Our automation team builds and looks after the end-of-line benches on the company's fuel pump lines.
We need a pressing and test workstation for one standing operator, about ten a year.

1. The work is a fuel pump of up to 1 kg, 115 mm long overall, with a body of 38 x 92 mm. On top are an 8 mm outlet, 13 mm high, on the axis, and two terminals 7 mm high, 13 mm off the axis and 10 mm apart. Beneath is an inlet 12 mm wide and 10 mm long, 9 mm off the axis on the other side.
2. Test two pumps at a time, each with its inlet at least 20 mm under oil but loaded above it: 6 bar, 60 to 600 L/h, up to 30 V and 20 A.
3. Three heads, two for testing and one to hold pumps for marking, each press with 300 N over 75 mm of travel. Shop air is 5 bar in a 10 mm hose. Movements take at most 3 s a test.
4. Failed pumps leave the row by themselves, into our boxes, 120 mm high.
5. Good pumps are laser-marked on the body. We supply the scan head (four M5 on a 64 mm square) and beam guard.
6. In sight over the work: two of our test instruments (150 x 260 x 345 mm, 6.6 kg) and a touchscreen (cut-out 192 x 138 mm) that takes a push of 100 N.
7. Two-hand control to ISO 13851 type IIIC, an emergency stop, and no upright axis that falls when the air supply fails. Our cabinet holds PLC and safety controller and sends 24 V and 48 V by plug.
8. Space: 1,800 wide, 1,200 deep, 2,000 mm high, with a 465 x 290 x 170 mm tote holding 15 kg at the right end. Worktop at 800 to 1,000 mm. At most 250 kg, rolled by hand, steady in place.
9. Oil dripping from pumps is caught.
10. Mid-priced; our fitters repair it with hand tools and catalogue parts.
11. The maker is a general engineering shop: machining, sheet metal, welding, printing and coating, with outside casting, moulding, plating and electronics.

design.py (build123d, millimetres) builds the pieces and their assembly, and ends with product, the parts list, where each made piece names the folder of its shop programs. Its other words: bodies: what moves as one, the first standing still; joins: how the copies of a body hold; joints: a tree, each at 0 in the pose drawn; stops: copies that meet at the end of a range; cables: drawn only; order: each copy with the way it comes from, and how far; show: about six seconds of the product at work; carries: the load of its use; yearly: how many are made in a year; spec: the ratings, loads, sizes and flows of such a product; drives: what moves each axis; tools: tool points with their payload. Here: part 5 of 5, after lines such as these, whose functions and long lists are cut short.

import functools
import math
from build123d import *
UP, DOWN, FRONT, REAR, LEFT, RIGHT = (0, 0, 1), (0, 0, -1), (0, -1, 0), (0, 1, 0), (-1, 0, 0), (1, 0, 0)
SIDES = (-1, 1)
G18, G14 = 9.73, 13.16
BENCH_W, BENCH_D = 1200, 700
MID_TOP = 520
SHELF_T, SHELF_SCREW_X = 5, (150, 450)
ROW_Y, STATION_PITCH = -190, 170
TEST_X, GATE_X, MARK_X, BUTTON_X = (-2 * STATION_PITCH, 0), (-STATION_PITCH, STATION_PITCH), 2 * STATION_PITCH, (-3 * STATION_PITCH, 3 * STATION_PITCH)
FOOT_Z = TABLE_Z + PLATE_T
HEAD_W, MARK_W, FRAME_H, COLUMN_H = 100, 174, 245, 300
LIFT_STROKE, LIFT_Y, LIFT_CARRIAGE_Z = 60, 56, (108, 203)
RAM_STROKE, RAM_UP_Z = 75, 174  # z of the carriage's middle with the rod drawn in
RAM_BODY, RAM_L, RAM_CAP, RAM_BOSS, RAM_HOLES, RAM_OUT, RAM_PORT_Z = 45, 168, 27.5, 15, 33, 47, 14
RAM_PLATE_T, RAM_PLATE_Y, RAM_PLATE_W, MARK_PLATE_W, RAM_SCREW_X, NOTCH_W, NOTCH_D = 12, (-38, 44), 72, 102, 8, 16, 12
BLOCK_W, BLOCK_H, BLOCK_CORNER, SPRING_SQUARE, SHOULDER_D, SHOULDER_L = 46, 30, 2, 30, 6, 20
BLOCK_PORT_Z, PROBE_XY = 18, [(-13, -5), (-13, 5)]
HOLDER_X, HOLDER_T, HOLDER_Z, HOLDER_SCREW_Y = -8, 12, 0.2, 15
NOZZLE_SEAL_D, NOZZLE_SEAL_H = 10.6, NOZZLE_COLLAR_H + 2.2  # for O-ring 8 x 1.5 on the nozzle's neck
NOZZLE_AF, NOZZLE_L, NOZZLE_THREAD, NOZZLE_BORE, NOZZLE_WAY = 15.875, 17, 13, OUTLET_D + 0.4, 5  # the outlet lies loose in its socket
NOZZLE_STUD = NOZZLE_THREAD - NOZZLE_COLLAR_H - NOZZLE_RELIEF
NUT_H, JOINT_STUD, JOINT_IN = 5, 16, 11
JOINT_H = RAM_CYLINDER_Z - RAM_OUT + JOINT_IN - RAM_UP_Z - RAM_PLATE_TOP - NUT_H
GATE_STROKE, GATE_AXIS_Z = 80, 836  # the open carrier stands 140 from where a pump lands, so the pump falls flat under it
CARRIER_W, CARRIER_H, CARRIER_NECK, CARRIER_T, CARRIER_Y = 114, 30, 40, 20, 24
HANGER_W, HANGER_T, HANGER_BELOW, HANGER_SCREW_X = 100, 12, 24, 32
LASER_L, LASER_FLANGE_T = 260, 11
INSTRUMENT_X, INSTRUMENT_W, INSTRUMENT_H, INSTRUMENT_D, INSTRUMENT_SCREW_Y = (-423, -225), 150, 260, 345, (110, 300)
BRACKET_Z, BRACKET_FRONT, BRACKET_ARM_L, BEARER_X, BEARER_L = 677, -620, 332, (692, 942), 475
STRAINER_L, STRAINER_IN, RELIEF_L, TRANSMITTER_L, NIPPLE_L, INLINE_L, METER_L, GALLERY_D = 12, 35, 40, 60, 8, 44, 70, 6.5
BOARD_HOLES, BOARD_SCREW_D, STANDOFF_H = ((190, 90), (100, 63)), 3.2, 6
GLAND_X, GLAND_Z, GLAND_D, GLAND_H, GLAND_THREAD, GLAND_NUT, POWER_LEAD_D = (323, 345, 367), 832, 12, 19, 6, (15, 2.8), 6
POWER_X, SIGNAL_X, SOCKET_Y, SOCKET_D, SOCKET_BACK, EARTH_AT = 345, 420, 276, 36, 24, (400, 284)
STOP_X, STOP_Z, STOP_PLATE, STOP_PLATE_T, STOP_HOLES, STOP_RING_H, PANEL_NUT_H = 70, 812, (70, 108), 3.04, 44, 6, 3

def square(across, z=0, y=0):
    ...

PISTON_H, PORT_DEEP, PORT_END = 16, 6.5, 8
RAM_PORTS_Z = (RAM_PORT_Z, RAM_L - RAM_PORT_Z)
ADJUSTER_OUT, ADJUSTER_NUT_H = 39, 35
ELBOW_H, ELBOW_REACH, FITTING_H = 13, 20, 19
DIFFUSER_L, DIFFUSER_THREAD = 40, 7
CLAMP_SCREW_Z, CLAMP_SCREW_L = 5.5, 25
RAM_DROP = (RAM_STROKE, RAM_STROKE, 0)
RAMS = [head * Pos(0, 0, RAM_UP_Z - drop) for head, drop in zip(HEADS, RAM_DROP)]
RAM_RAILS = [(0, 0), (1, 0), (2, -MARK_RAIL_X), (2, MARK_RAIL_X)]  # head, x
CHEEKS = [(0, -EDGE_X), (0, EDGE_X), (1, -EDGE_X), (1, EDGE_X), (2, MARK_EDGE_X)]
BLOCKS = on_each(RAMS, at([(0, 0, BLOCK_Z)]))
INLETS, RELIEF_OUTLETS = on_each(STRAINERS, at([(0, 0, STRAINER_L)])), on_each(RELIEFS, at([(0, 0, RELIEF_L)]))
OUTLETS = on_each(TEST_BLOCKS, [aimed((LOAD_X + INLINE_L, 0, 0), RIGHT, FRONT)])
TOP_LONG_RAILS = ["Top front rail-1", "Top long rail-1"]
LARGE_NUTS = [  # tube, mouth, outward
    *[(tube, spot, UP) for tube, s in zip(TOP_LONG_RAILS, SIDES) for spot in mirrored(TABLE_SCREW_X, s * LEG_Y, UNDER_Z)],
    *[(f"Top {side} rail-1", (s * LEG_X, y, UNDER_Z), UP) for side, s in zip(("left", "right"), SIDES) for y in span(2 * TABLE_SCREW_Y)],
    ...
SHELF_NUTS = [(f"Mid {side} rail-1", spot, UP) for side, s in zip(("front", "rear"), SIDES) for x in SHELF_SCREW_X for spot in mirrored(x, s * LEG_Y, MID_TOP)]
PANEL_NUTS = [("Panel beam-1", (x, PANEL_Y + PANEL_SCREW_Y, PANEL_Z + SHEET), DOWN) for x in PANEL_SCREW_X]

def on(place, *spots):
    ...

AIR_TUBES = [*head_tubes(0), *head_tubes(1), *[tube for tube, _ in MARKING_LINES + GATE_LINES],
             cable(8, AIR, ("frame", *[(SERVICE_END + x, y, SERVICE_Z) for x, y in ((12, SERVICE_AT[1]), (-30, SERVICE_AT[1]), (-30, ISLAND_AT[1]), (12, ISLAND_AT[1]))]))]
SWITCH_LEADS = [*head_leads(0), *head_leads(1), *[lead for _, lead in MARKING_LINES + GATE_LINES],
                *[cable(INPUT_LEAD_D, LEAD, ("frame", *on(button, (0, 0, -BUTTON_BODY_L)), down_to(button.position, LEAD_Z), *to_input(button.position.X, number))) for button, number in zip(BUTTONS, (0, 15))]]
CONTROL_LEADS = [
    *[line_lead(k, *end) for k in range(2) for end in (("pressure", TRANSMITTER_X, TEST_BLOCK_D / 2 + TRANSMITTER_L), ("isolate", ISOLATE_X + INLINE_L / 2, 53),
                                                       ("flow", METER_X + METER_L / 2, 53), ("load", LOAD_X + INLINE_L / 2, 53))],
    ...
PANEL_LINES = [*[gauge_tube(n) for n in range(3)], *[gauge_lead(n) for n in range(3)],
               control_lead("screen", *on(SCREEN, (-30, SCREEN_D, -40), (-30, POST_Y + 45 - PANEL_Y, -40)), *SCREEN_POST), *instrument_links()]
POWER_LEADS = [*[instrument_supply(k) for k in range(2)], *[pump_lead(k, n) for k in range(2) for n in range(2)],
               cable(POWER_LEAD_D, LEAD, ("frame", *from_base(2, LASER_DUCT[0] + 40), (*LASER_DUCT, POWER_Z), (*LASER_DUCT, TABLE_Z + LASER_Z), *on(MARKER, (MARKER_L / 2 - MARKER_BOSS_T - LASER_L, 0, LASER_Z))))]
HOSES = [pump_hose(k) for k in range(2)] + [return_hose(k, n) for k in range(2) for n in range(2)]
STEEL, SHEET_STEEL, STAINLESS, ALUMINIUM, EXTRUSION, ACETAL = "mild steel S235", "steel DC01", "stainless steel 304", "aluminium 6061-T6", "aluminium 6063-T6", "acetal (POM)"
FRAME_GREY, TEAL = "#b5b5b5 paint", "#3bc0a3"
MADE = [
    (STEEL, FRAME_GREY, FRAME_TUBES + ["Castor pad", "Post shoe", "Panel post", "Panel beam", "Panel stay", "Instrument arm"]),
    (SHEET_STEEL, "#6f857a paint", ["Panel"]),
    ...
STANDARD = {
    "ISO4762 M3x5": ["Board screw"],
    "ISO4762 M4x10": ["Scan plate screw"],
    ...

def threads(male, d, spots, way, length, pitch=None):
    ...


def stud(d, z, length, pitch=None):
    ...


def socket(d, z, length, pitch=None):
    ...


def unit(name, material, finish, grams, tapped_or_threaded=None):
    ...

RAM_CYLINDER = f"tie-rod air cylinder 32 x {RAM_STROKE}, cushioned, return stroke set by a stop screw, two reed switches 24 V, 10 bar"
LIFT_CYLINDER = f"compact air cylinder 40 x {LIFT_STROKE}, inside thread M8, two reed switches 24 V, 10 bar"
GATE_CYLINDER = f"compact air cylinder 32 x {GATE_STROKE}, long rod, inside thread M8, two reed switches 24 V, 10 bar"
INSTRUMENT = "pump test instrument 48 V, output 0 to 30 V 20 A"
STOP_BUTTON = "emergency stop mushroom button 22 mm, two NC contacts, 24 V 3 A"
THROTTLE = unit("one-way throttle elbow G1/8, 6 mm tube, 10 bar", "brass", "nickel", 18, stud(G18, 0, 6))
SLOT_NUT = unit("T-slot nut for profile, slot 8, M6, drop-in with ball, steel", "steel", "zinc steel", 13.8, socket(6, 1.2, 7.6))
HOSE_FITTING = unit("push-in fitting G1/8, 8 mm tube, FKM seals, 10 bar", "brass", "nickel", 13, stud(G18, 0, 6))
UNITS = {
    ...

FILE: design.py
    "Gate piston rod": unit(GATE_CYLINDER, "steel", "chrome", 190, socket(8, 15 - HANGER_T, 16)),
    "Ram cylinder": unit(RAM_CYLINDER, "aluminium", "black paint", 400,
                         threads(False, 6, square(RAM_HOLES), UP, 15) + threads(False, G18, [(RAM_BODY / 2, 0, z) for z in RAM_PORTS_Z], LEFT, PORT_DEEP)
                         + socket(12, RAM_L + RAM_BOSS, RAM_BOSS + RAM_CAP)),
    "Ram barrel": unit(RAM_CYLINDER, "aluminium", "#555555 paint", 90),
    "Stroke adjuster": unit(RAM_CYLINDER, "steel", "#555555 paint", 70, stud(12, ADJUSTER_OUT, ADJUSTER_OUT + RAM_BOSS + RAM_CAP)),
    "Adjuster lock nut": unit(RAM_CYLINDER, "steel", "#555555 paint", 90, socket(12, ADJUSTER_NUT_H, ADJUSTER_NUT_H)),
    "Ram piston rod": unit(RAM_CYLINDER, "steel", "chrome", 200, stud(10, 22 - RAM_OUT, 22)),
    "Floating joint": unit("floating joint M10 x 1.25, 2.5 kN", "steel", "#1c2a6b paint", 110, stud(10, 0, JOINT_STUD) + socket(10, JOINT_H, JOINT_IN + 2)),
    "Lift throttle": THROTTLE, "Ram throttle": THROTTLE, "Gate throttle": THROTTLE,
    **{f"{axis} reed switch": unit(cylinder, "PA6", "black plastic", 1) for axis, cylinder in (("Lift", LIFT_CYLINDER), ("Ram", RAM_CYLINDER), ("Gate", GATE_CYLINDER))},
    "Urethane buffer": unit("urethane buffer sleeve 12 x 6 x 10, 70 Shore A", "TPU", "#b8f0a0 plastic", 1),
    "Shoulder screw": unit("shoulder screw 6 x 20, M5, ISO 7379, 12.9", "steel", "blackened steel", 8.2, stud(5, -2.4, 7.1)),
    "Nozzle face seal": unit("flat seal 5 x 11 x 2.5, FKM, 60 Shore A", "rubber FKM", "black rubber", 0.35),
    "Nozzle neck O-ring": {"bought": "ORING 8x1.5", "material": "rubber FKM"},
    "Contact probe": unit("sprung contact probe M4, 6 mm travel, 20 A", "brass", "gold", 3, stud(4, HOLDER_T, HOLDER_T)),
    "Hose fitting": HOSE_FITTING, "Inlet fitting": HOSE_FITTING, "Relief fitting": HOSE_FITTING, "Return fitting": HOSE_FITTING,
    "Return diffuser": unit("tank diffuser with mesh, inside thread G1/8", STAINLESS, "stainless steel", 18, socket(G18, DIFFUSER_THREAD, DIFFUSER_THREAD)),
    "Hose elbow": unit("push-in elbow G1/8, 8 mm tube, FKM seals, 10 bar", "brass", "nickel", 17, stud(G18, 0, 6)),
    "Start button": unit("push button 22 mm, momentary, one NO and one NC contact, 24 V 5 A", "PA6", TEAL + " plastic", 30, stud(22, 0, 16, 1)),
    "Start button nut": unit("thin panel nut M22x1, hexagon 25, 3 thick, brass", "brass", "nickel", 4.5, socket(22, PANEL_NUT_H, PANEL_NUT_H, 1)),
    "Gate bush": unit("sintered bronze bush 10 x 16 x 16", "sintered bronze", "bronze", 13),
    "Laser head": unit("diode-pumped marking laser 1064 nm, 48 V 40 W", "aluminium", "aluminium", 900),
    "Instrument case": unit(INSTRUMENT, "steel", "#ffffd6 paint", 6500, threads(False, 5, [(0, y, 0) for y in INSTRUMENT_SCREW_Y], UP, 12)),
    "Instrument face": unit(INSTRUMENT, "aluminium", "#77727a paint", 110),
    "Touchscreen": unit("touchscreen 7 inch, 24 V 8 W", "ABS", "#8a858d plastic", 650),
    "Touchscreen clamp": unit("panel clamp for touchscreen, M4", "PA6", "black plastic", 2, threads(False, 4, [(0, 22, CLAMP_SCREW_Z)], FRONT, 12)),
    "Pressure switch": unit("digital air pressure switch 0 to 1 MPa, 24 V 1 W, rear port for 4 mm tube", "ABS", "#555555 plastic", 45, stud(12, 0, 14, 1)),
    "Grommet": unit("open rubber grommet, 6 mm hole, 4 mm bore", "rubber", "black rubber", 0.2),
    "Post grommet": unit("push-in rubber grommet, 22 mm hole, 20 mm bore", "rubber", "black rubber", 0.5),
    "Shoe bush": unit("rubber cable bush, 25 mm hole, 23 mm bore", "rubber", "black rubber", 0.9),
    "Table bush": unit("rubber cable bush with lip, 20 mm hole, 17 mm bore", "rubber", "black rubber", 2.5),
    "Table plug": unit("closed rubber plug, 30 mm hole, 8 deep", "rubber NBR", "black rubber", 3.8),
    "Duct liner": unit("rubber cable bush with lip, 48 x 28 hole", "rubber", "black rubber", 3),
    "Tray plug": unit("closed grommet, 14 mm hole, 1.5 mm panel", "rubber NBR", "black rubber", 1.2),
    "Earth washer": unit("serrated lock washer M5, DIN 6798 A", "steel", "zinc steel", 0.3),  # its teeth, which bite through the anodising, are left off
    "Earth terminal": unit("crimp ring terminal M5, blue, 1.5-2.5 mm2", "copper", "tin", 0.85),
    "Angle bracket": unit("angle bracket 36 x 36 x 28 for profile, slot 8, M6", "aluminium", "aluminium", 32),
    "Bearer nut": SLOT_NUT, "Fence nut": SLOT_NUT, "Angle nut": SLOT_NUT,
    "Tote": unit("stacking tote 465 x 290 x 170", "PP", "#5ab2b4 plastic", 1090),
    "Valve island": unit("valve island, five 5/2 valves with pilot check valves and two 5/3 valves with closed centre, nine coils 24 V 1 W, 8 bar", "aluminium", "aluminium", 1100),
    "Air service unit": unit("air service unit with filter, regulator and monitored twin dump valve 24 V 4 W, 10 bar", "aluminium", "#555555 paint", 600),
    "Pressure transmitter": unit("pressure transmitter 0 to 1 MPa, G1/4, 24 V, 4 to 20 mA", STAINLESS, "stainless steel", 70, stud(G14, 0, 9)),
    "Strainer": unit("screw-in strainer G1/4 to G1/8, 100 um mesh, FKM seal, 16 bar", STAINLESS, "stainless steel", 25, stud(G14, 0, 9) + socket(G18, STRAINER_L, 8)),
    "Relief valve": unit("in-line relief valve G1/4 to G1/8, opens at 8 bar, FKM seals", STAINLESS, "stainless steel", 60, stud(G14, 0, 9) + socket(G18, RELIEF_L, 8)),
    "Line nipple": unit("adjustable double nipple G1/4 with lock nut, FKM seals, 16 bar", STAINLESS, "stainless steel", 28, stud(G14, 0, 9) + stud(G14, NIPPLE_L + 9, 9)),
    "Isolating valve": unit("solenoid valve 2/2, normally open, G1/4, FKM seals, 24 V 4 W, 10 bar", STAINLESS, "stainless steel", 220, socket(G14, 11, 11) + socket(G14, INLINE_L, 11)),
    "Flow meter": unit("oval-gear flow meter 60 to 600 L/h, G1/4, 24 V, 4 to 20 mA, 16 bar", STAINLESS, "stainless steel", 450, socket(G14, 11, 11) + socket(G14, METER_L, 11)),
    "Load valve": unit("proportional valve, normally open, G1/4 to G1/8, FKM seals, 24 V 4 W, set by 0 to 10 V, 10 bar", STAINLESS, "stainless steel", 220,
                       socket(G14, 11, 11) + socket(G18, INLINE_L, 11)),
    "Board standoff": unit("board standoff M3, male and female, 6 high, brass", "brass", "nickel", 1.4, stud(3, -0.75, 5.25) + socket(3, STANDOFF_H, 4.5)),
    "Cable entry": unit("split cable entry strip 208 x 44 with foam seals, for leads of 3 to 6 mm, IP54", "PA6", "black plastic", 90),
    "Cable gland": unit("brass cable gland M12 x 1.5, cable 3 to 6.5 mm, IP68", "brass", "nickel", 14.8, stud(GLAND_D, 0, GLAND_THREAD, 1.5)),
    "Cable gland nut": unit("lock nut M12x1.5 for cable glands, hexagon 15, 2.8 thick, brass", "brass", "nickel", 1.5, socket(GLAND_D, GLAND_NUT[1], GLAND_NUT[1], 1.5)),
    "Base connector": unit("circular panel connector M36, 61 contacts for 5 A, keyed", "aluminium", "nickel", 80, stud(SOCKET_D, 0, 12, 1.5)),
    "Power connector": unit("circular panel connector M36, 14 contacts, 5 for 25 A, keyed", "aluminium", "nickel", 80, stud(SOCKET_D, 0, 12, 1.5)),
    "Base connector nut": unit("thin panel nut M36x1.5, hexagon 41, 5 thick, brass", "brass", "nickel", 18, socket(SOCKET_D, 5, 5, 1.5)),
    "Emergency stop button": unit(STOP_BUTTON, "PA6", "red plastic", 28, stud(22, -0.5, 12.5, 1.5)),
    "Emergency stop ring": unit(STOP_BUTTON, "PA6", "grey plastic", 4, socket(22, STOP_RING_H, STOP_RING_H, 1.5)),
    "Emergency stop contacts": unit(STOP_BUTTON, "PA6", "grey plastic", 28),
}
PIECES = {name: {"folder": name.lower().replace(" ", "_"), "material": material, "finish": finish} for material, finish, names in MADE for name in names}
PIECES["Ram plate"]["threads"] = PIECES["Wide ram plate"]["threads"] = socket(10, RAM_PLATE_T, RAM_PLATE_T)
PIECES["Nozzle"]["threads"] = stud(G18, NOZZLE_L + NOZZLE_THREAD, NOZZLE_STUD)
PIECES["Sealing block"]["threads"] = socket(G18, NOZZLE_THREAD + 1.5, NOZZLE_THREAD + 1.5 - NOZZLE_SEAL_H)
PIECES |= {name: {"bought": size} for size, names in STANDARD.items() for name in names} | UNITS


# ---------------------------------------------------------------- bodies, joins and order
def copies(name, count=1, set_number=0):
    """The copies of a piece that belong to one head or gate, which has count of them."""
    return [f"{name}-{set_number * count + k + 1}" for k in range(count)]


def kit(k, *names_and_counts):
    return [copy for entry in names_and_counts for copy in (copies(entry, 1, k) if isinstance(entry, str) else copies(*entry, k))]


def by_rail(name, count, k):
    return [copy for n, (head, _) in enumerate(RAM_RAILS) if head == k for copy in copies(name, count, n)]


def by_cheek(name, count, k):
    return [copy for n, (head, _) in enumerate(CHEEKS) if head == k for copy in copies(name, count, n)]


def either(k, narrow, wide):
    return [f"{wide}-1"] if k == 2 else copies(narrow, 1, k)


def ram_body(k):
    sealing = kit(k, "Nozzle", "Nozzle face seal", "Nozzle neck O-ring", "Probe holder", ("Probe holder screw", 2), ("Contact probe", 2), "Hose fitting") if k < 2 else []
    return (kit(k, "Ram piston rod", "Floating joint", "Joint nut", "Rod nut", ("Ram plate screw", 2), ("Gusset", 2), ("Gusset rear screw", 2), ("Gusset top screw", 2), ("Urethane buffer", 4),
                ("Shoulder screw", 4)) + by_rail("Ram carriage", 1, k) + by_rail("Ram carriage screw", 4, k) + either(k, "Slide plate", "Wide slide plate")
            + either(k, "Ram plate", "Wide ram plate") + either(k, "Sealing block", "Clamp block") + sealing)


def lift_body(k):
    ring = kit(0, "Nest ring", ("Nest ring screw", 2)) if k == 1 else []
    return kit(k, "Lift piston rod", "Lift stud", "Lift coupler", ("Coupler screw", 2), ("Lift carriage", 2), ("Lift carriage screw", 8), "Back plate", ("Cheek", 2), ("Cheek screw", 8), "Dip plate",
               ("Dip plate screw", 4), ("Dip plate dowel", 2), "Top plate", ("Top plate screw", 4), ("Cheek top screw", 4), ("Top plate dowel", 2), "Ram rail", ("Ram rail screw", 4),
               ("Cylinder spacer", 4), ("Spacer screw", 4), "Ram cylinder", "Ram barrel", "Stroke adjuster", "Adjuster lock nut", ("Ram throttle", 2), ("Ram reed switch", 2)) + ring


def gate_body(k):
    return kit(k, "Gate piston rod", "Gate carrier", ("Gate bush", 2), "Carrier screw", "Sliding jaw", ("Sliding jaw screw", 2))


def joined(how, one, *others):
    return [[one, other, how] for other in others]


LEGS = {"Leg-1": ("Low front rail-1", "Low side rail-1", "Mid front rail-1", "Cross rail-3", "Top front rail-1", "Top left rail-1"),
        "Leg-2": ("Low rear rail-1", "Low side rail-1", "Mid rear rail-1", "Cross rail-3", "Top long rail-1", "Top left rail-1"),
        "Bracket leg-1": ("Low front rail-1", "Low side rail-2", "Mid front rail-1", "Mid right rail-1", "Top front rail-1", "Top right rail-1"),
        "Leg-3": ("Low rear rail-1", "Low side rail-2", "Mid rear rail-1", "Mid right rail-1", "Top long rail-1", "Top right rail-1")}
RIVET_NUTS = {"Frame rivet nut": LARGE_NUTS, "Shelf rivet nut": SHELF_NUTS, "Panel rivet nut": PANEL_NUTS}
JOINS = [
    *[join for pad, (leg, rails) in zip(copies("Castor pad", 4), LEGS.items())
      for join in joined("weld", leg, *rails) + joined("weld", pad, *rails[:2]) + joined("weld", *rails[:2]) + joined("weld", *rails[4:])],
    *[join for k, side in enumerate(("front", "rear"))
      for join in joined("weld", f"Low {side} rail-1", "Cross rail-1", f"Lower strut-{k + 1}") + joined("weld", TOP_LONG_RAILS[k], f"Upper strut-{k + 1}")
      + joined("weld", f"Mid {side} rail-1", "Cross rail-2", f"Lower strut-{k + 1}", f"Upper strut-{k + 1}")],
    *joined("weld", "Drip tray-1", *copies("Drip tray end", 2)),
    *joined("rests", "Drip tray-1", *copies("Shelf", 2)),
    *joined("rests", "Tote-1", *copies("Tote bearer", 2)),
    *joined("weld", "Chute-1", "Left chute side-1", "Right chute side-1"),
    *joined("weld", "Junction cover-1", "Junction front end-1", "Junction rear end-1"),
    *joined("weld", "Panel beam-1", *copies("Panel post", 2), *copies("Panel stay", 3), *copies("Instrument arm", 2)),
    *[join for k in range(2) for join in joined("weld", f"Tank-{k + 1}", *kit(k, "Tank end", "Tank rear end", "Drain boss")) + joined("weld", *kit(k, "Panel post", "Post shoe"))
      + joined("press", *kit(k, "Post shoe", "Shoe bush")) + joined("press", *kit(k, "Panel post", ("Post grommet", 2)))
      + joined("press", *kit(k, "Column cap", "Duct liner")) + joined("press", f"Gate carrier-{k + 1}", *copies("Gate bush", 2, k))
      + joined("press", f"Back plate-{k + 1}", *kit(k, ("Dip plate dowel", 2), ("Top plate dowel", 2)))],
    *joined("press", "Window plate-1", *copies("Top plate dowel", 2, 2)),
    *joined("press", "Table-1", *copies("Table bush", 4), "Table plug-1"),
    *[[tube, f"{name}-{k + 1}", "crimp"] for name, nuts in RIVET_NUTS.items() for k, (tube, *_) in enumerate(nuts)],  # their necks are upset behind the wall
]


def put(names, way=None, travel=None):
    names = [names] if isinstance(names, str) else names
    return {"put": names, **({"from": list(way), "travel": travel} if way else {})}


def group(name, *steps):
    return {"group": name, "steps": list(steps)}


def rivet_nut_steps(name):
    ways = [out for *_, out in RIVET_NUTS[name]]
    return [put([f"{name}-{k + 1}" for k, out in enumerate(ways) if out == way], way, 30) for way in dict.fromkeys(ways)]


def ram_steps(k):
    """The slide plate with its gussets, then the ram plate with its block, on the carriages."""
    block = either(k, "Sealing block", "Clamp block")
    sealing = [put(kit(k, "Probe holder"), LEFT, 20), put(kit(k, ("Probe holder screw", 2)), LEFT, 40), put(kit(k, ("Contact probe", 2)), DOWN, 60),
               group(f"nozzle {k}", put(kit(k, "Nozzle")), {"put": kit(k, "Nozzle face seal", "Nozzle neck O-ring"), "in_place": "opened"}),  # the face seal is folded in
               put(f"@nozzle {k}", DOWN, 30),
               put(kit(k, "Hose fitting"), RIGHT, 30)] if k < 2 else []
    return [
        put(by_rail("Ram carriage", 1, k), UP, FRAME_H),
        group(f"slide {k}", put(either(k, "Slide plate", "Wide slide plate")), put(kit(k, ("Gusset", 2)), FRONT, 30), put(kit(k, ("Gusset rear screw", 2)), REAR, 30)),
        put(f"@slide {k}", FRONT, 100), put(by_rail("Ram carriage screw", 4, k), FRONT, 100),
        group(f"ram {k}", put(block), *sealing, put(kit(k, ("Urethane buffer", 4)), UP, 20), put(either(k, "Ram plate", "Wide ram plate"), UP, 20), put(kit(k, ("Shoulder screw", 4)), UP, 50)),
        put(f"@ram {k}", FRONT, 150), put(kit(k, ("Ram plate screw", 2), ("Gusset top screw", 2)), UP, FRAME_H),
        group(f"joint {k}", put(kit(k, "Floating joint")), put(kit(k, "Joint nut"), DOWN, 30)), put(f"@joint {k}", UP, FRAME_H),
    ]


def head_group(k):
    lifted = [put(kit(k, ("Lift carriage", 2)), REAR, 30), put(kit(k, ("Lift carriage screw", 8)), FRONT, 30)] if k < 2 else []
    dipped = [put(kit(k, ("Dip plate dowel", 2)), DOWN, 30), put(kit(k, "Dip plate"), DOWN, 30), put(kit(k, ("Dip plate screw", 4)), DOWN, 40)] if k < 2 else []
    ring = [put("Nest ring-1", UP, FRAME_H + 10), put(copies("Nest ring screw", 2), UP, FRAME_H + 10)] if k == 1 else []
    coupled = [put(kit(k, "Lift stud"), UP, 280), put(kit(k, "Lift coupler"), UP, 280), put(kit(k, ("Coupler screw", 2)), UP, 280)] if k < 2 else []
    return group(
        f"head {k}", put(either(k, "Back plate", "Window plate")), *lifted,
        put(by_rail("Ram rail", 1, k), FRONT, 30), put(by_rail("Ram rail screw", 4, k), FRONT, 40),
        put(by_cheek("Cheek", 1, k), FRONT, 50), put(by_cheek("Cheek screw", 4, k), REAR, 50), *dipped, *ring, *ram_steps(k), put(kit(k, ("Top plate dowel", 2)), UP, 30),
        group(f"ram cylinder {k}", put(kit(k, "Ram cylinder", "Ram barrel", "Stroke adjuster", "Adjuster lock nut", "Ram piston rod", ("Ram reed switch", 2))),
              put(kit(k, ("Ram throttle", 2)), RIGHT, 20), put(kit(k, "Rod nut"), DOWN, 40), put(kit(k, ("Cylinder spacer", 4)), DOWN, 140),
              put(either(k, "Top plate", "Wide top plate"), DOWN, 100), put(kit(k, ("Spacer screw", 4)), DOWN, 150)),
        put(f"@ram cylinder {k}", UP, 120), put(kit(k, ("Top plate screw", 4)) + by_cheek("Cheek top screw", 2, k), UP, 300), *coupled)


def column_group(k):
    return group(
        f"column {k}", put(kit(k, "Column plate")), put(kit(k, "Column rib", "Right column rib"), REAR, 30), put(kit(k, ("Rib screw", 8)), FRONT, 40),
        put(kit(k, "Lift rail"), FRONT, 30), put(kit(k, ("Lift rail screw", 5)), FRONT, 40), head_group(k), put(f"@head {k}", UP, 330),
        group(f"lift cylinder {k}", put(kit(k, "Lift cylinder", "Lift piston rod", ("Lift reed switch", 2))), put(kit(k, ("Lift throttle", 2)), REAR, 20),
              put(kit(k, "Column cap"), DOWN, 30), put(kit(k, ("Lift cylinder screw", 4)), DOWN, 40)),
        put(f"@lift cylinder {k}", UP, 260), put(kit(k, ("Column cap screw", 6)), UP, 260), put(kit(k, "Duct liner"), UP, 260))


def gate_steps(k):
    return [
        group(f"gate {k}", put(kit(k, "Gate hanger")), put(kit(k, ("Gate guide rod", 2)), FRONT, 30), put(kit(k, ("Guide rod screw", 2)), REAR, 30),
              group(f"gate cylinder {k}", put(kit(k, "Gate cylinder", "Gate piston rod", ("Gate reed switch", 2))), put(kit(k, ("Gate throttle", 2)), DOWN, 20)),
              put(f"@gate cylinder {k}", REAR, 80), put(kit(k, ("Gate cylinder screw", 4)), FRONT, 100),
              group(f"carrier {k}", put(kit(k, "Gate carrier")), put(kit(k, ("Gate bush", 2)), FRONT, 30)), put(f"@carrier {k}", FRONT, 40), put(kit(k, "Carrier screw"), FRONT, 50)),
        put(f"@gate {k}", DOWN, 60), put(kit(k, ("Hanger screw", 2)), UP, 50),
        put(kit(k, ("Jaw post", 2)), UP, 40), put(kit(k, "Sliding jaw", "Fixed jaw"), UP, 30), put(kit(k, ("Sliding jaw screw", 2), ("Fixed jaw screw", 2)), UP, 50),
        put(kit(k, "Gate ring"), UP, 30), put(kit(k, ("Gate ring screw", 2)), UP, 30),
    ]


def test_line_steps(k):
    first, second, third = copies("Line nipple", 3, k)
    return [
        group(f"tank {k}", put(kit(k, "Tank")), put(kit(k, "Tank end"), FRONT, 20), put(kit(k, "Tank rear end"), REAR, 20), put(kit(k, "Drain boss"), DOWN, 20),
              put(kit(k, "Drain plug"), DOWN, 20)),
        put(f"@tank {k}", UP, 180), put(kit(k, ("Tank screw", 2)), UP, 60),
        {"put": kit(k, ("Return fitting", 2)), "path": [[0, 10, 0], [0, 0, -120]]}, {"put": kit(k, ("Return diffuser", 2)), "path": [[0, -10, 0], [0, 0, 120]]},
        group(f"test line {k}", put(kit(k, "Test block")), put(kit(k, "Pressure transmitter"), FRONT, 40), put(kit(k, "Strainer"), FRONT, 110), put(kit(k, "Relief valve"), FRONT, 70),
              put(kit(k, "Inlet fitting", "Relief fitting"), FRONT, 60),
              *[put(copy, RIGHT, 20) for copy in (first, *kit(k, "Isolating valve"), second, *kit(k, "Flow meter", "Meter support"), third, *kit(k, "Load valve", "Hose elbow"))]),
        put(f"@test line {k}", DOWN, 120), put(kit(k, ("Test block screw", 2), ("Meter support screw", 2)), DOWN, 140),
    ]


FRAME_STEPS = [
    put("Low front rail-1"), put("Cross rail-1", REAR, 40), put("Low rear rail-1", REAR, 40), put("Low side rail-1", LEFT, 60), put("Low side rail-2", RIGHT, 60),
    put(copies("Castor pad", 4), DOWN, 20), put([*LEGS, *copies("Lower strut", 2)], UP, 40),
    put(["Mid front rail-1", "Mid rear rail-1"], UP, 400), put(["Cross rail-2", "Cross rail-3", "Mid right rail-1"], UP, 400), put(copies("Upper strut", 2), UP, 360),
    put(TOP_LONG_RAILS, UP, 40), put(["Top left rail-1", "Top right rail-1"], UP, 60), *rivet_nut_steps("Frame rivet nut"), *rivet_nut_steps("Shelf rivet nut"),
    *[put(kit(k, "Castor fork", "Castor wheel", "Levelling foot"), DOWN, 120) for k in range(4)], put(copies("Castor screw", 16), DOWN, 130),
    *[{"put": [f"Shelf-{k + 1}"], "turn": {"at": [s, 0, MID_TOP + SHELF_T], "axis": [0, -s, 0], "angle": 30}, "path": [[s * 25, 0, 2], [0, -BENCH_D - 20, 0]]} for k, s in enumerate((1, -1))],
    put(copies("Shelf screw", 8), UP, 40),
    group("drip tray", put("Drip tray-1"), put("Drip tray end-1", LEFT, 20), put("Drip tray end-2", RIGHT, 20)), put("@drip tray", LEFT, BENCH_W + 20),
    put("Tray plug-1", UP, 400),
    put(copies("Front rail", 4), FRONT, 20), put(copies("Front rail screw", 8), FRONT, 30),
    put(copies("Hose clip", 2), REAR, 20), put(copies("Clip screw", 2), REAR, 30), put(copies("Clip cap", 2), REAR, 20), put(copies("Clip cap screw", 4), REAR, 30),
]
MARKER_GROUP = group(
    "marker", put("Marker base-1"),
    group("laser", put("Marker front end-1"), put("Laser head-1", LEFT, 20), put("Marker neck-1", RIGHT, 20), put(copies("Neck screw", 4), LEFT, LASER_L + 40),
          put("Scan head plate-1", RIGHT, 20), put(copies("Scan plate screw", 4), RIGHT, 30)),
    put("@laser", UP, 30), put("Marker rear end-1", UP, 110), put(copies("Marker end screw", 4), DOWN, 60))
TABLE_GROUP = group(
    "table", put("Table-1"), put(copies("Table bush", 4), UP, 30), put("Table plug-1", DOWN, 30), *gate_steps(0), *gate_steps(1), *test_line_steps(0), *test_line_steps(1),
    put(["Valve island-1", "Air service unit-1"], DOWN, 120), put(copies("Island screw", 4) + copies("Service unit screw", 2), DOWN, 140),
    put(copies("Board standoff", 8), DOWN, 120), put("Interface board-1", DOWN, 120), put(copies("Board screw", 8), DOWN, 120),
    put("Earth washer-1", DOWN, 120), put("Earth terminal-1", DOWN, 120), put("Earth screw-1", DOWN, 120), put(copies("Cable hanger", 3), DOWN, 120), put(copies("Cable hanger screw", 6), DOWN, 120),
    put("Cable entry-1", DOWN, 120), put(copies("Cable entry screw", 2), DOWN, 160),
    group("junction cover", put("Junction cover-1"), put("Junction front end-1", FRONT, 20), put("Junction rear end-1", REAR, 20),
          put(["Base connector-1", "Power connector-1"], DOWN, 40), put(copies("Base connector nut", 2), UP, 80),
          put(copies("Cable gland", 3), FRONT, 20), {"put": copies("Cable gland nut", 3), "path": [[0, 10, 0], [0, 0, 80]]}),
    put("@junction cover", DOWN, 120), put(copies("Junction cover screw", 4), DOWN, 120),
    *[step for k, guard in enumerate(("Left button guard-1", "Right button guard-1"))
      for step in (group(f"button {k}", put(guard), put(kit(k, "Start button"), UP, 60), put(kit(k, "Start button nut"), DOWN, 50)), put(f"@button {k}", UP, 80))],
    put(copies("Guard screw", 4), DOWN, 140),
    put(copies("Nest guide", 2), UP, 60), put(copies("Nest guide screw", 4), UP, 70), put("Nest slide-1", UP, 60),
    put(copies("Nest clamp screw", 2), DOWN, 140), put("Marking nest-1", UP, 60), put(copies("Marking nest screw", 2), UP, 60), put("Nest ring-2", UP, 60),
    put(copies("Nest ring screw", 2, 1), UP, 60),
    put(copies("Marker foot", 3), UP, 60), put(copies("Marker foot screw", 6), UP, 60), MARKER_GROUP, put("@marker", UP, 60), put(copies("Marker base screw", 6), UP, 130),
    put("Marker cover-1", UP, 100), put(copies("Marker cover screw", 4), REAR, 300),
    put(["Column riser-1", "Column base-1", "Frame riser-1"], UP, 160), put(copies("Base screw", 2), UP, 160),
    column_group(0), put("@column 0", UP, 160), column_group(1), put("@column 1", UP, 560), head_group(2), put("@head 2", UP, 560),
    put(copies("Column screw", 10) + ["Cheek foot screw-1"], DOWN, 160),
    group("chute", put("Chute-1"), put("Left chute side-1", LEFT, 20), put("Right chute side-1", RIGHT, 20)), put("@chute", DOWN, 120), put(copies("Chute screw", 4), DOWN, 220))
PANEL_STEPS = [
    group("stand", put("Panel beam-1"), put(copies("Instrument arm", 2), REAR, 20), put(copies("Panel post", 2), DOWN, 20), put(copies("Post shoe", 2), DOWN, 20),
          put(copies("Panel stay", 3), UP, 20), *rivet_nut_steps("Panel rivet nut"), put(copies("Shoe bush", 2), DOWN, 20), put(copies("Post grommet", 4), REAR, 20)),
    put("@stand", UP, 560),
    *[{"put": copies(name, 4)[k::2], "path": [[0, 0, 320], [0, s * 420, 0]]} for name in ("Shoe washer", "Shoe screw") for k, s in enumerate(SIDES)],
    group("panel", put("Panel-1"), put("Touchscreen-1", FRONT, 50),
          *[{"put": copies("Touchscreen clamp", 2, k), "path": [[0, -3.5, 0], [0, 0, up], [0, 50, 0]]} for k, up in enumerate((5, -5))],
          put(copies("Touchscreen clamp screw", 4), REAR, 50), put(copies("Pressure switch", 3), FRONT, 30), put(copies("Pressure switch nut", 3), REAR, 50),
          put(copies("Grommet", 3), FRONT, 40)),
    put("@panel", FRONT, 60), put(copies("Panel screw", 4), DOWN, 30), put(copies("Panel top screw", 3), UP, 30),
    *[{"put": kit(k, "Instrument case", "Instrument face"), "from": list(FRONT), "travel": 700} for k in range(2)],
    put(copies("Instrument washer", 4), DOWN, 60), put(copies("Instrument screw", 4), DOWN, 60),
]
BRACKET_STEPS = [
    group("tote bracket", put("Tote bearer-1"), put(copies("Bearer nut", 3), FRONT, 500), put(copies("Fence nut", 3), FRONT, 400),
          put(copies("Bracket arm", 3), DOWN, 20), put(copies("Bearer screw", 3), DOWN, 50),
          group("outer bearer", put("Tote bearer-2"), put(copies("Bearer nut", 3, 1), FRONT, 500), put(copies("Fence nut", 3, 1), FRONT, 400)),
          put("@outer bearer", UP, 60), put(copies("Bearer screw", 3, 1), DOWN, 50),
          put("Tote fence-1", LEFT, 60), put(copies("Fence screw", 3), LEFT, 60), put("Tote fence-2", RIGHT, 20), put(copies("Fence screw", 3, 1), RIGHT, 30),
          put(["Front upright-1", "Rear upright-1"], LEFT, 20), put(copies("Arm screw", 2), LEFT, 60), put("Angle nut-1", RIGHT, BRACKET_ARM_L + 20),
          group("bracket side", put("Bracket side-1"), put("Angle nut-2", REAR, 60)), put("@bracket side", LEFT, 60), put("Bracket side screw-1", LEFT, 70),
          put("Angle bracket-1", DOWN, 240), *[{"put": [f"Angle screw-{k + 1}"], "path": [way, [0, 0, -240]]} for k, way in enumerate(([0, -40, 0], [40, 0, 0]))]),
    put("@tote bracket", RIGHT, 40), put(copies("Upright screw", 4), RIGHT, 360), put("Tote-1", UP, 60),
]
STOP_STEPS = [
    group("emergency stop", put("Stop plate-1"), put("Emergency stop button-1", FRONT, 30), put("Emergency stop ring-1", REAR, 30), put("Emergency stop contacts-1", REAR, 20)),
    put("@emergency stop", FRONT, 60), put(copies("Stop plate screw", 2), FRONT, 60),
]

AIR_BAR, PEAK_BAR = 5, 6


def cylinder_drive(joint, cylinder, rod, bore, rod_d, speed):
    """The lifts and gates work by drawing in, so their rods' area comes off; the rams press with the whole piston."""
    area = math.pi * (bore ** 2 - rod_d ** 2) / 4
    return {"joint": joint, "by": [cylinder, rod], "rated": round(area * AIR_BAR / 10), "peak": round(area * PEAK_BAR / 10), "speed": speed}


AXES = [  # name, on, place, direction, range, cylinder, rod, bore, rod diameter on the working side, speed
    *[(f"lift {k + 1}", "frame", (x, ROW_Y + LIFT_Y, FOOT_Z + COLUMN_H), DOWN, (0, LIFT_STROKE), *kit(k, "Lift cylinder", "Lift piston rod"), 40, 16, 100) for k, x in enumerate(TEST_X)],
    *[(f"ram {k + 1}", f"lift {k + 1}" if k < 2 else "frame", tuple(RAMS[k].position), DOWN, (-drop, RAM_STROKE - drop), *kit(k, "Ram cylinder", "Ram piston rod"), 32, 0, 150)
      for k, drop in enumerate(RAM_DROP)],
    *[(f"gate {k + 1}", "frame", (x, ROW_Y + CARRIER_Y, GATE_AXIS_Z), REAR, (0, GATE_STROKE), *kit(k, "Gate cylinder", "Gate piston rod"), 32, 16, 150) for k, x in enumerate(GATE_X)],
]

product = {
    "name": "Pressing and test workstation",
    "yearly": 10,
    "pieces": PIECES,
    "bodies": {"frame": ["Table-1"], **{f"lift {k + 1}": lift_body(k) for k in range(2)}, **{f"ram {k + 1}": ram_body(k) for k in range(3)}, **{f"gate {k + 1}": gate_body(k) for k in range(2)}},
    "joins": JOINS,

    "joints": [{"name": name, "type": "slide", "on": on, "moves": name, "at": list(place), "axis": list(way), "range": list(travel)} for name, on, place, way, travel, *_ in AXES],
    "stops": [{"joint": name, "at": end, "between": [rod, cylinder]} for name, _, _, _, travel, cylinder, rod, *_ in AXES for end in travel],
    "drives": [cylinder_drive(axis[0], *axis[5:]) for axis in AXES],
    "tools": [{"on": either(k, "Sealing block", "Clamp block")[0], "at": list(BLOCKS[k].position), "payload_kg": 1} for k in range(3)],
    # Supplies, all from the user's cabinet (PLC, two-channel safety controller with reset button, power supplies). The power connector carries, on 13 of its 14 contacts:
    #   24 V 2 A (2): board plug J1, fuse F1 and surge diode; feeds 14 reed switches, 3 pressure switches, 2 transmitters, 2 flow meters, the touchscreen and the five coil rails
    #   48 V 14 A to each instrument (4), fused in the cabinet; its output (0 to 30 V, 20 A) reaches the pump by two leads of 2.5 mm2 and the probes; the touchscreen sets both over RS-485
    #   48 V 1 A to the laser (2), with its trigger and interlock (4) in the same cable; it stays off until the user's scan head and beam guard close that interlock
    #   earth (1): to a screw of its own in the table; no mains comes onto the bench
    # A lead fits only the board's sockets of its own kind: JST XH for reed switches (2 pins), pressure switches (3), touchscreen (4) and valve island (13); JST XA for isolating (2), load (3)
    #   and dump valves (4); JST PH for transmitters (2) and flow meters (3); Molex MicroClasp for start (3) and stop buttons (4); JST VH for the supply.
    # The base connector carries the board's ribbon on 60 of its 61 contacts. Each coil has a PLC output to 0 V, a diode and a lamp; each switch and sensor a PLC input.
    # Both contacts of the stop button and the NO and NC contact of each start button go to the safety controller alone. No coil has 24 V but through two of its contacts in series:
    #   rail READY, 0.9 A: dump valve (4 W, with a contact that reports back), two isolating valves and two load valves (4 W each); like the 48 V it drops with the stop button, until reset
    #   rails HEAD1, HEAD2 (ram and lift) and HEAD3 (ram), 1 W a coil: on by the two-hand control (ISO 13851 type IIIC), and kept on only once that head's reed switches report it closed;
    #     their 5/2 valves spring back to open, and pilot check valves hold the upright axes up when the air is dumped
    #   rail GATES, four coils of 1 W: on only while both start buttons are held; with hands off, or when air comes back, the 5/3 valves stand centred and neither gate moves
    # Air, 5 bar: shop hose, service unit with dump valve, valve island, two tubes and two throttles a cylinder. The panel's switches read the air on rams 1 and 2 and in the supply.
    # Test oil: tank, pump, nozzle, hose, strainer, test block with transmitter and relief valve (8 bar, own hose to the tank), isolating valve (shut for the holding test), flow meter,
    # load valve (set on the touchscreen; open without power), diffuser under the oil's level. The PLC adds the hose's loss at the measured flow to the pressure that it reads.
    "cables": AIR_TUBES + SWITCH_LEADS + CONTROL_LEADS + PANEL_LINES + POWER_LEADS + HOSES,
    # The lift studs and all screws that move with an axis go in with medium thread lock. Rivet nuts, bushes and grommets go in after coating.
    "order": [*FRAME_STEPS, *STOP_STEPS, TABLE_GROUP, put("@table", UP, 240), put(copies("Table washer", 8), UP, 40), put(copies("Table screw", 8), UP, 40), *PANEL_STEPS, *BRACKET_STEPS],
    "show": [
        {"move": {"ram 1": -RAM_STROKE, "ram 2": -RAM_STROKE}, "seconds": 0.8},
        {"move": {"ram 1": 0, "ram 2": 0}, "seconds": 0.8},
        {"move": {"lift 1": LIFT_STROKE, "lift 2": LIFT_STROKE, "ram 3": RAM_STROKE}, "seconds": 1.2},
        {"move": {"gate 1": GATE_STROKE, "gate 2": GATE_STROKE}, "seconds": 0.8},
        {"move": {"gate 1": 0, "gate 2": 0}, "seconds": 0.8},
        {"move": {"lift 1": 0, "lift 2": 0, "ram 3": 0}, "seconds": 1.2},
    ],
    "carries": [{"on": ["Tote-1"], "newtons": 150}],
    "spec": {
        "grams": 209000,
        "volts": 24,
        "work": [{"drive": f"ram {k + 1}", "by": "fluid", "out": f"ram {k + 1}", "travel": RAM_STROKE, "newtons": 300, "rated": 402} for k in range(3)],
        # the two rigid ends of the left test line, with the bought valves drawn open; the right line is the same
        "flows": [{"of": "test oil", "bar": 6, "in": list(start), "out": list(end), "bore": 4.5} for start, end in (
            on(BLOCKS[0], (0, 0, 2 - NOZZLE_L), (BLOCK_W / 2 + FITTING_H - 2, 0, BLOCK_PORT_Z)),
            on(INLETS[0], (0, 0, FITTING_H - 2)) + on(OUTLETS[0], (ELBOW_REACH - 2, 0, ELBOW_H)))],
    },
}
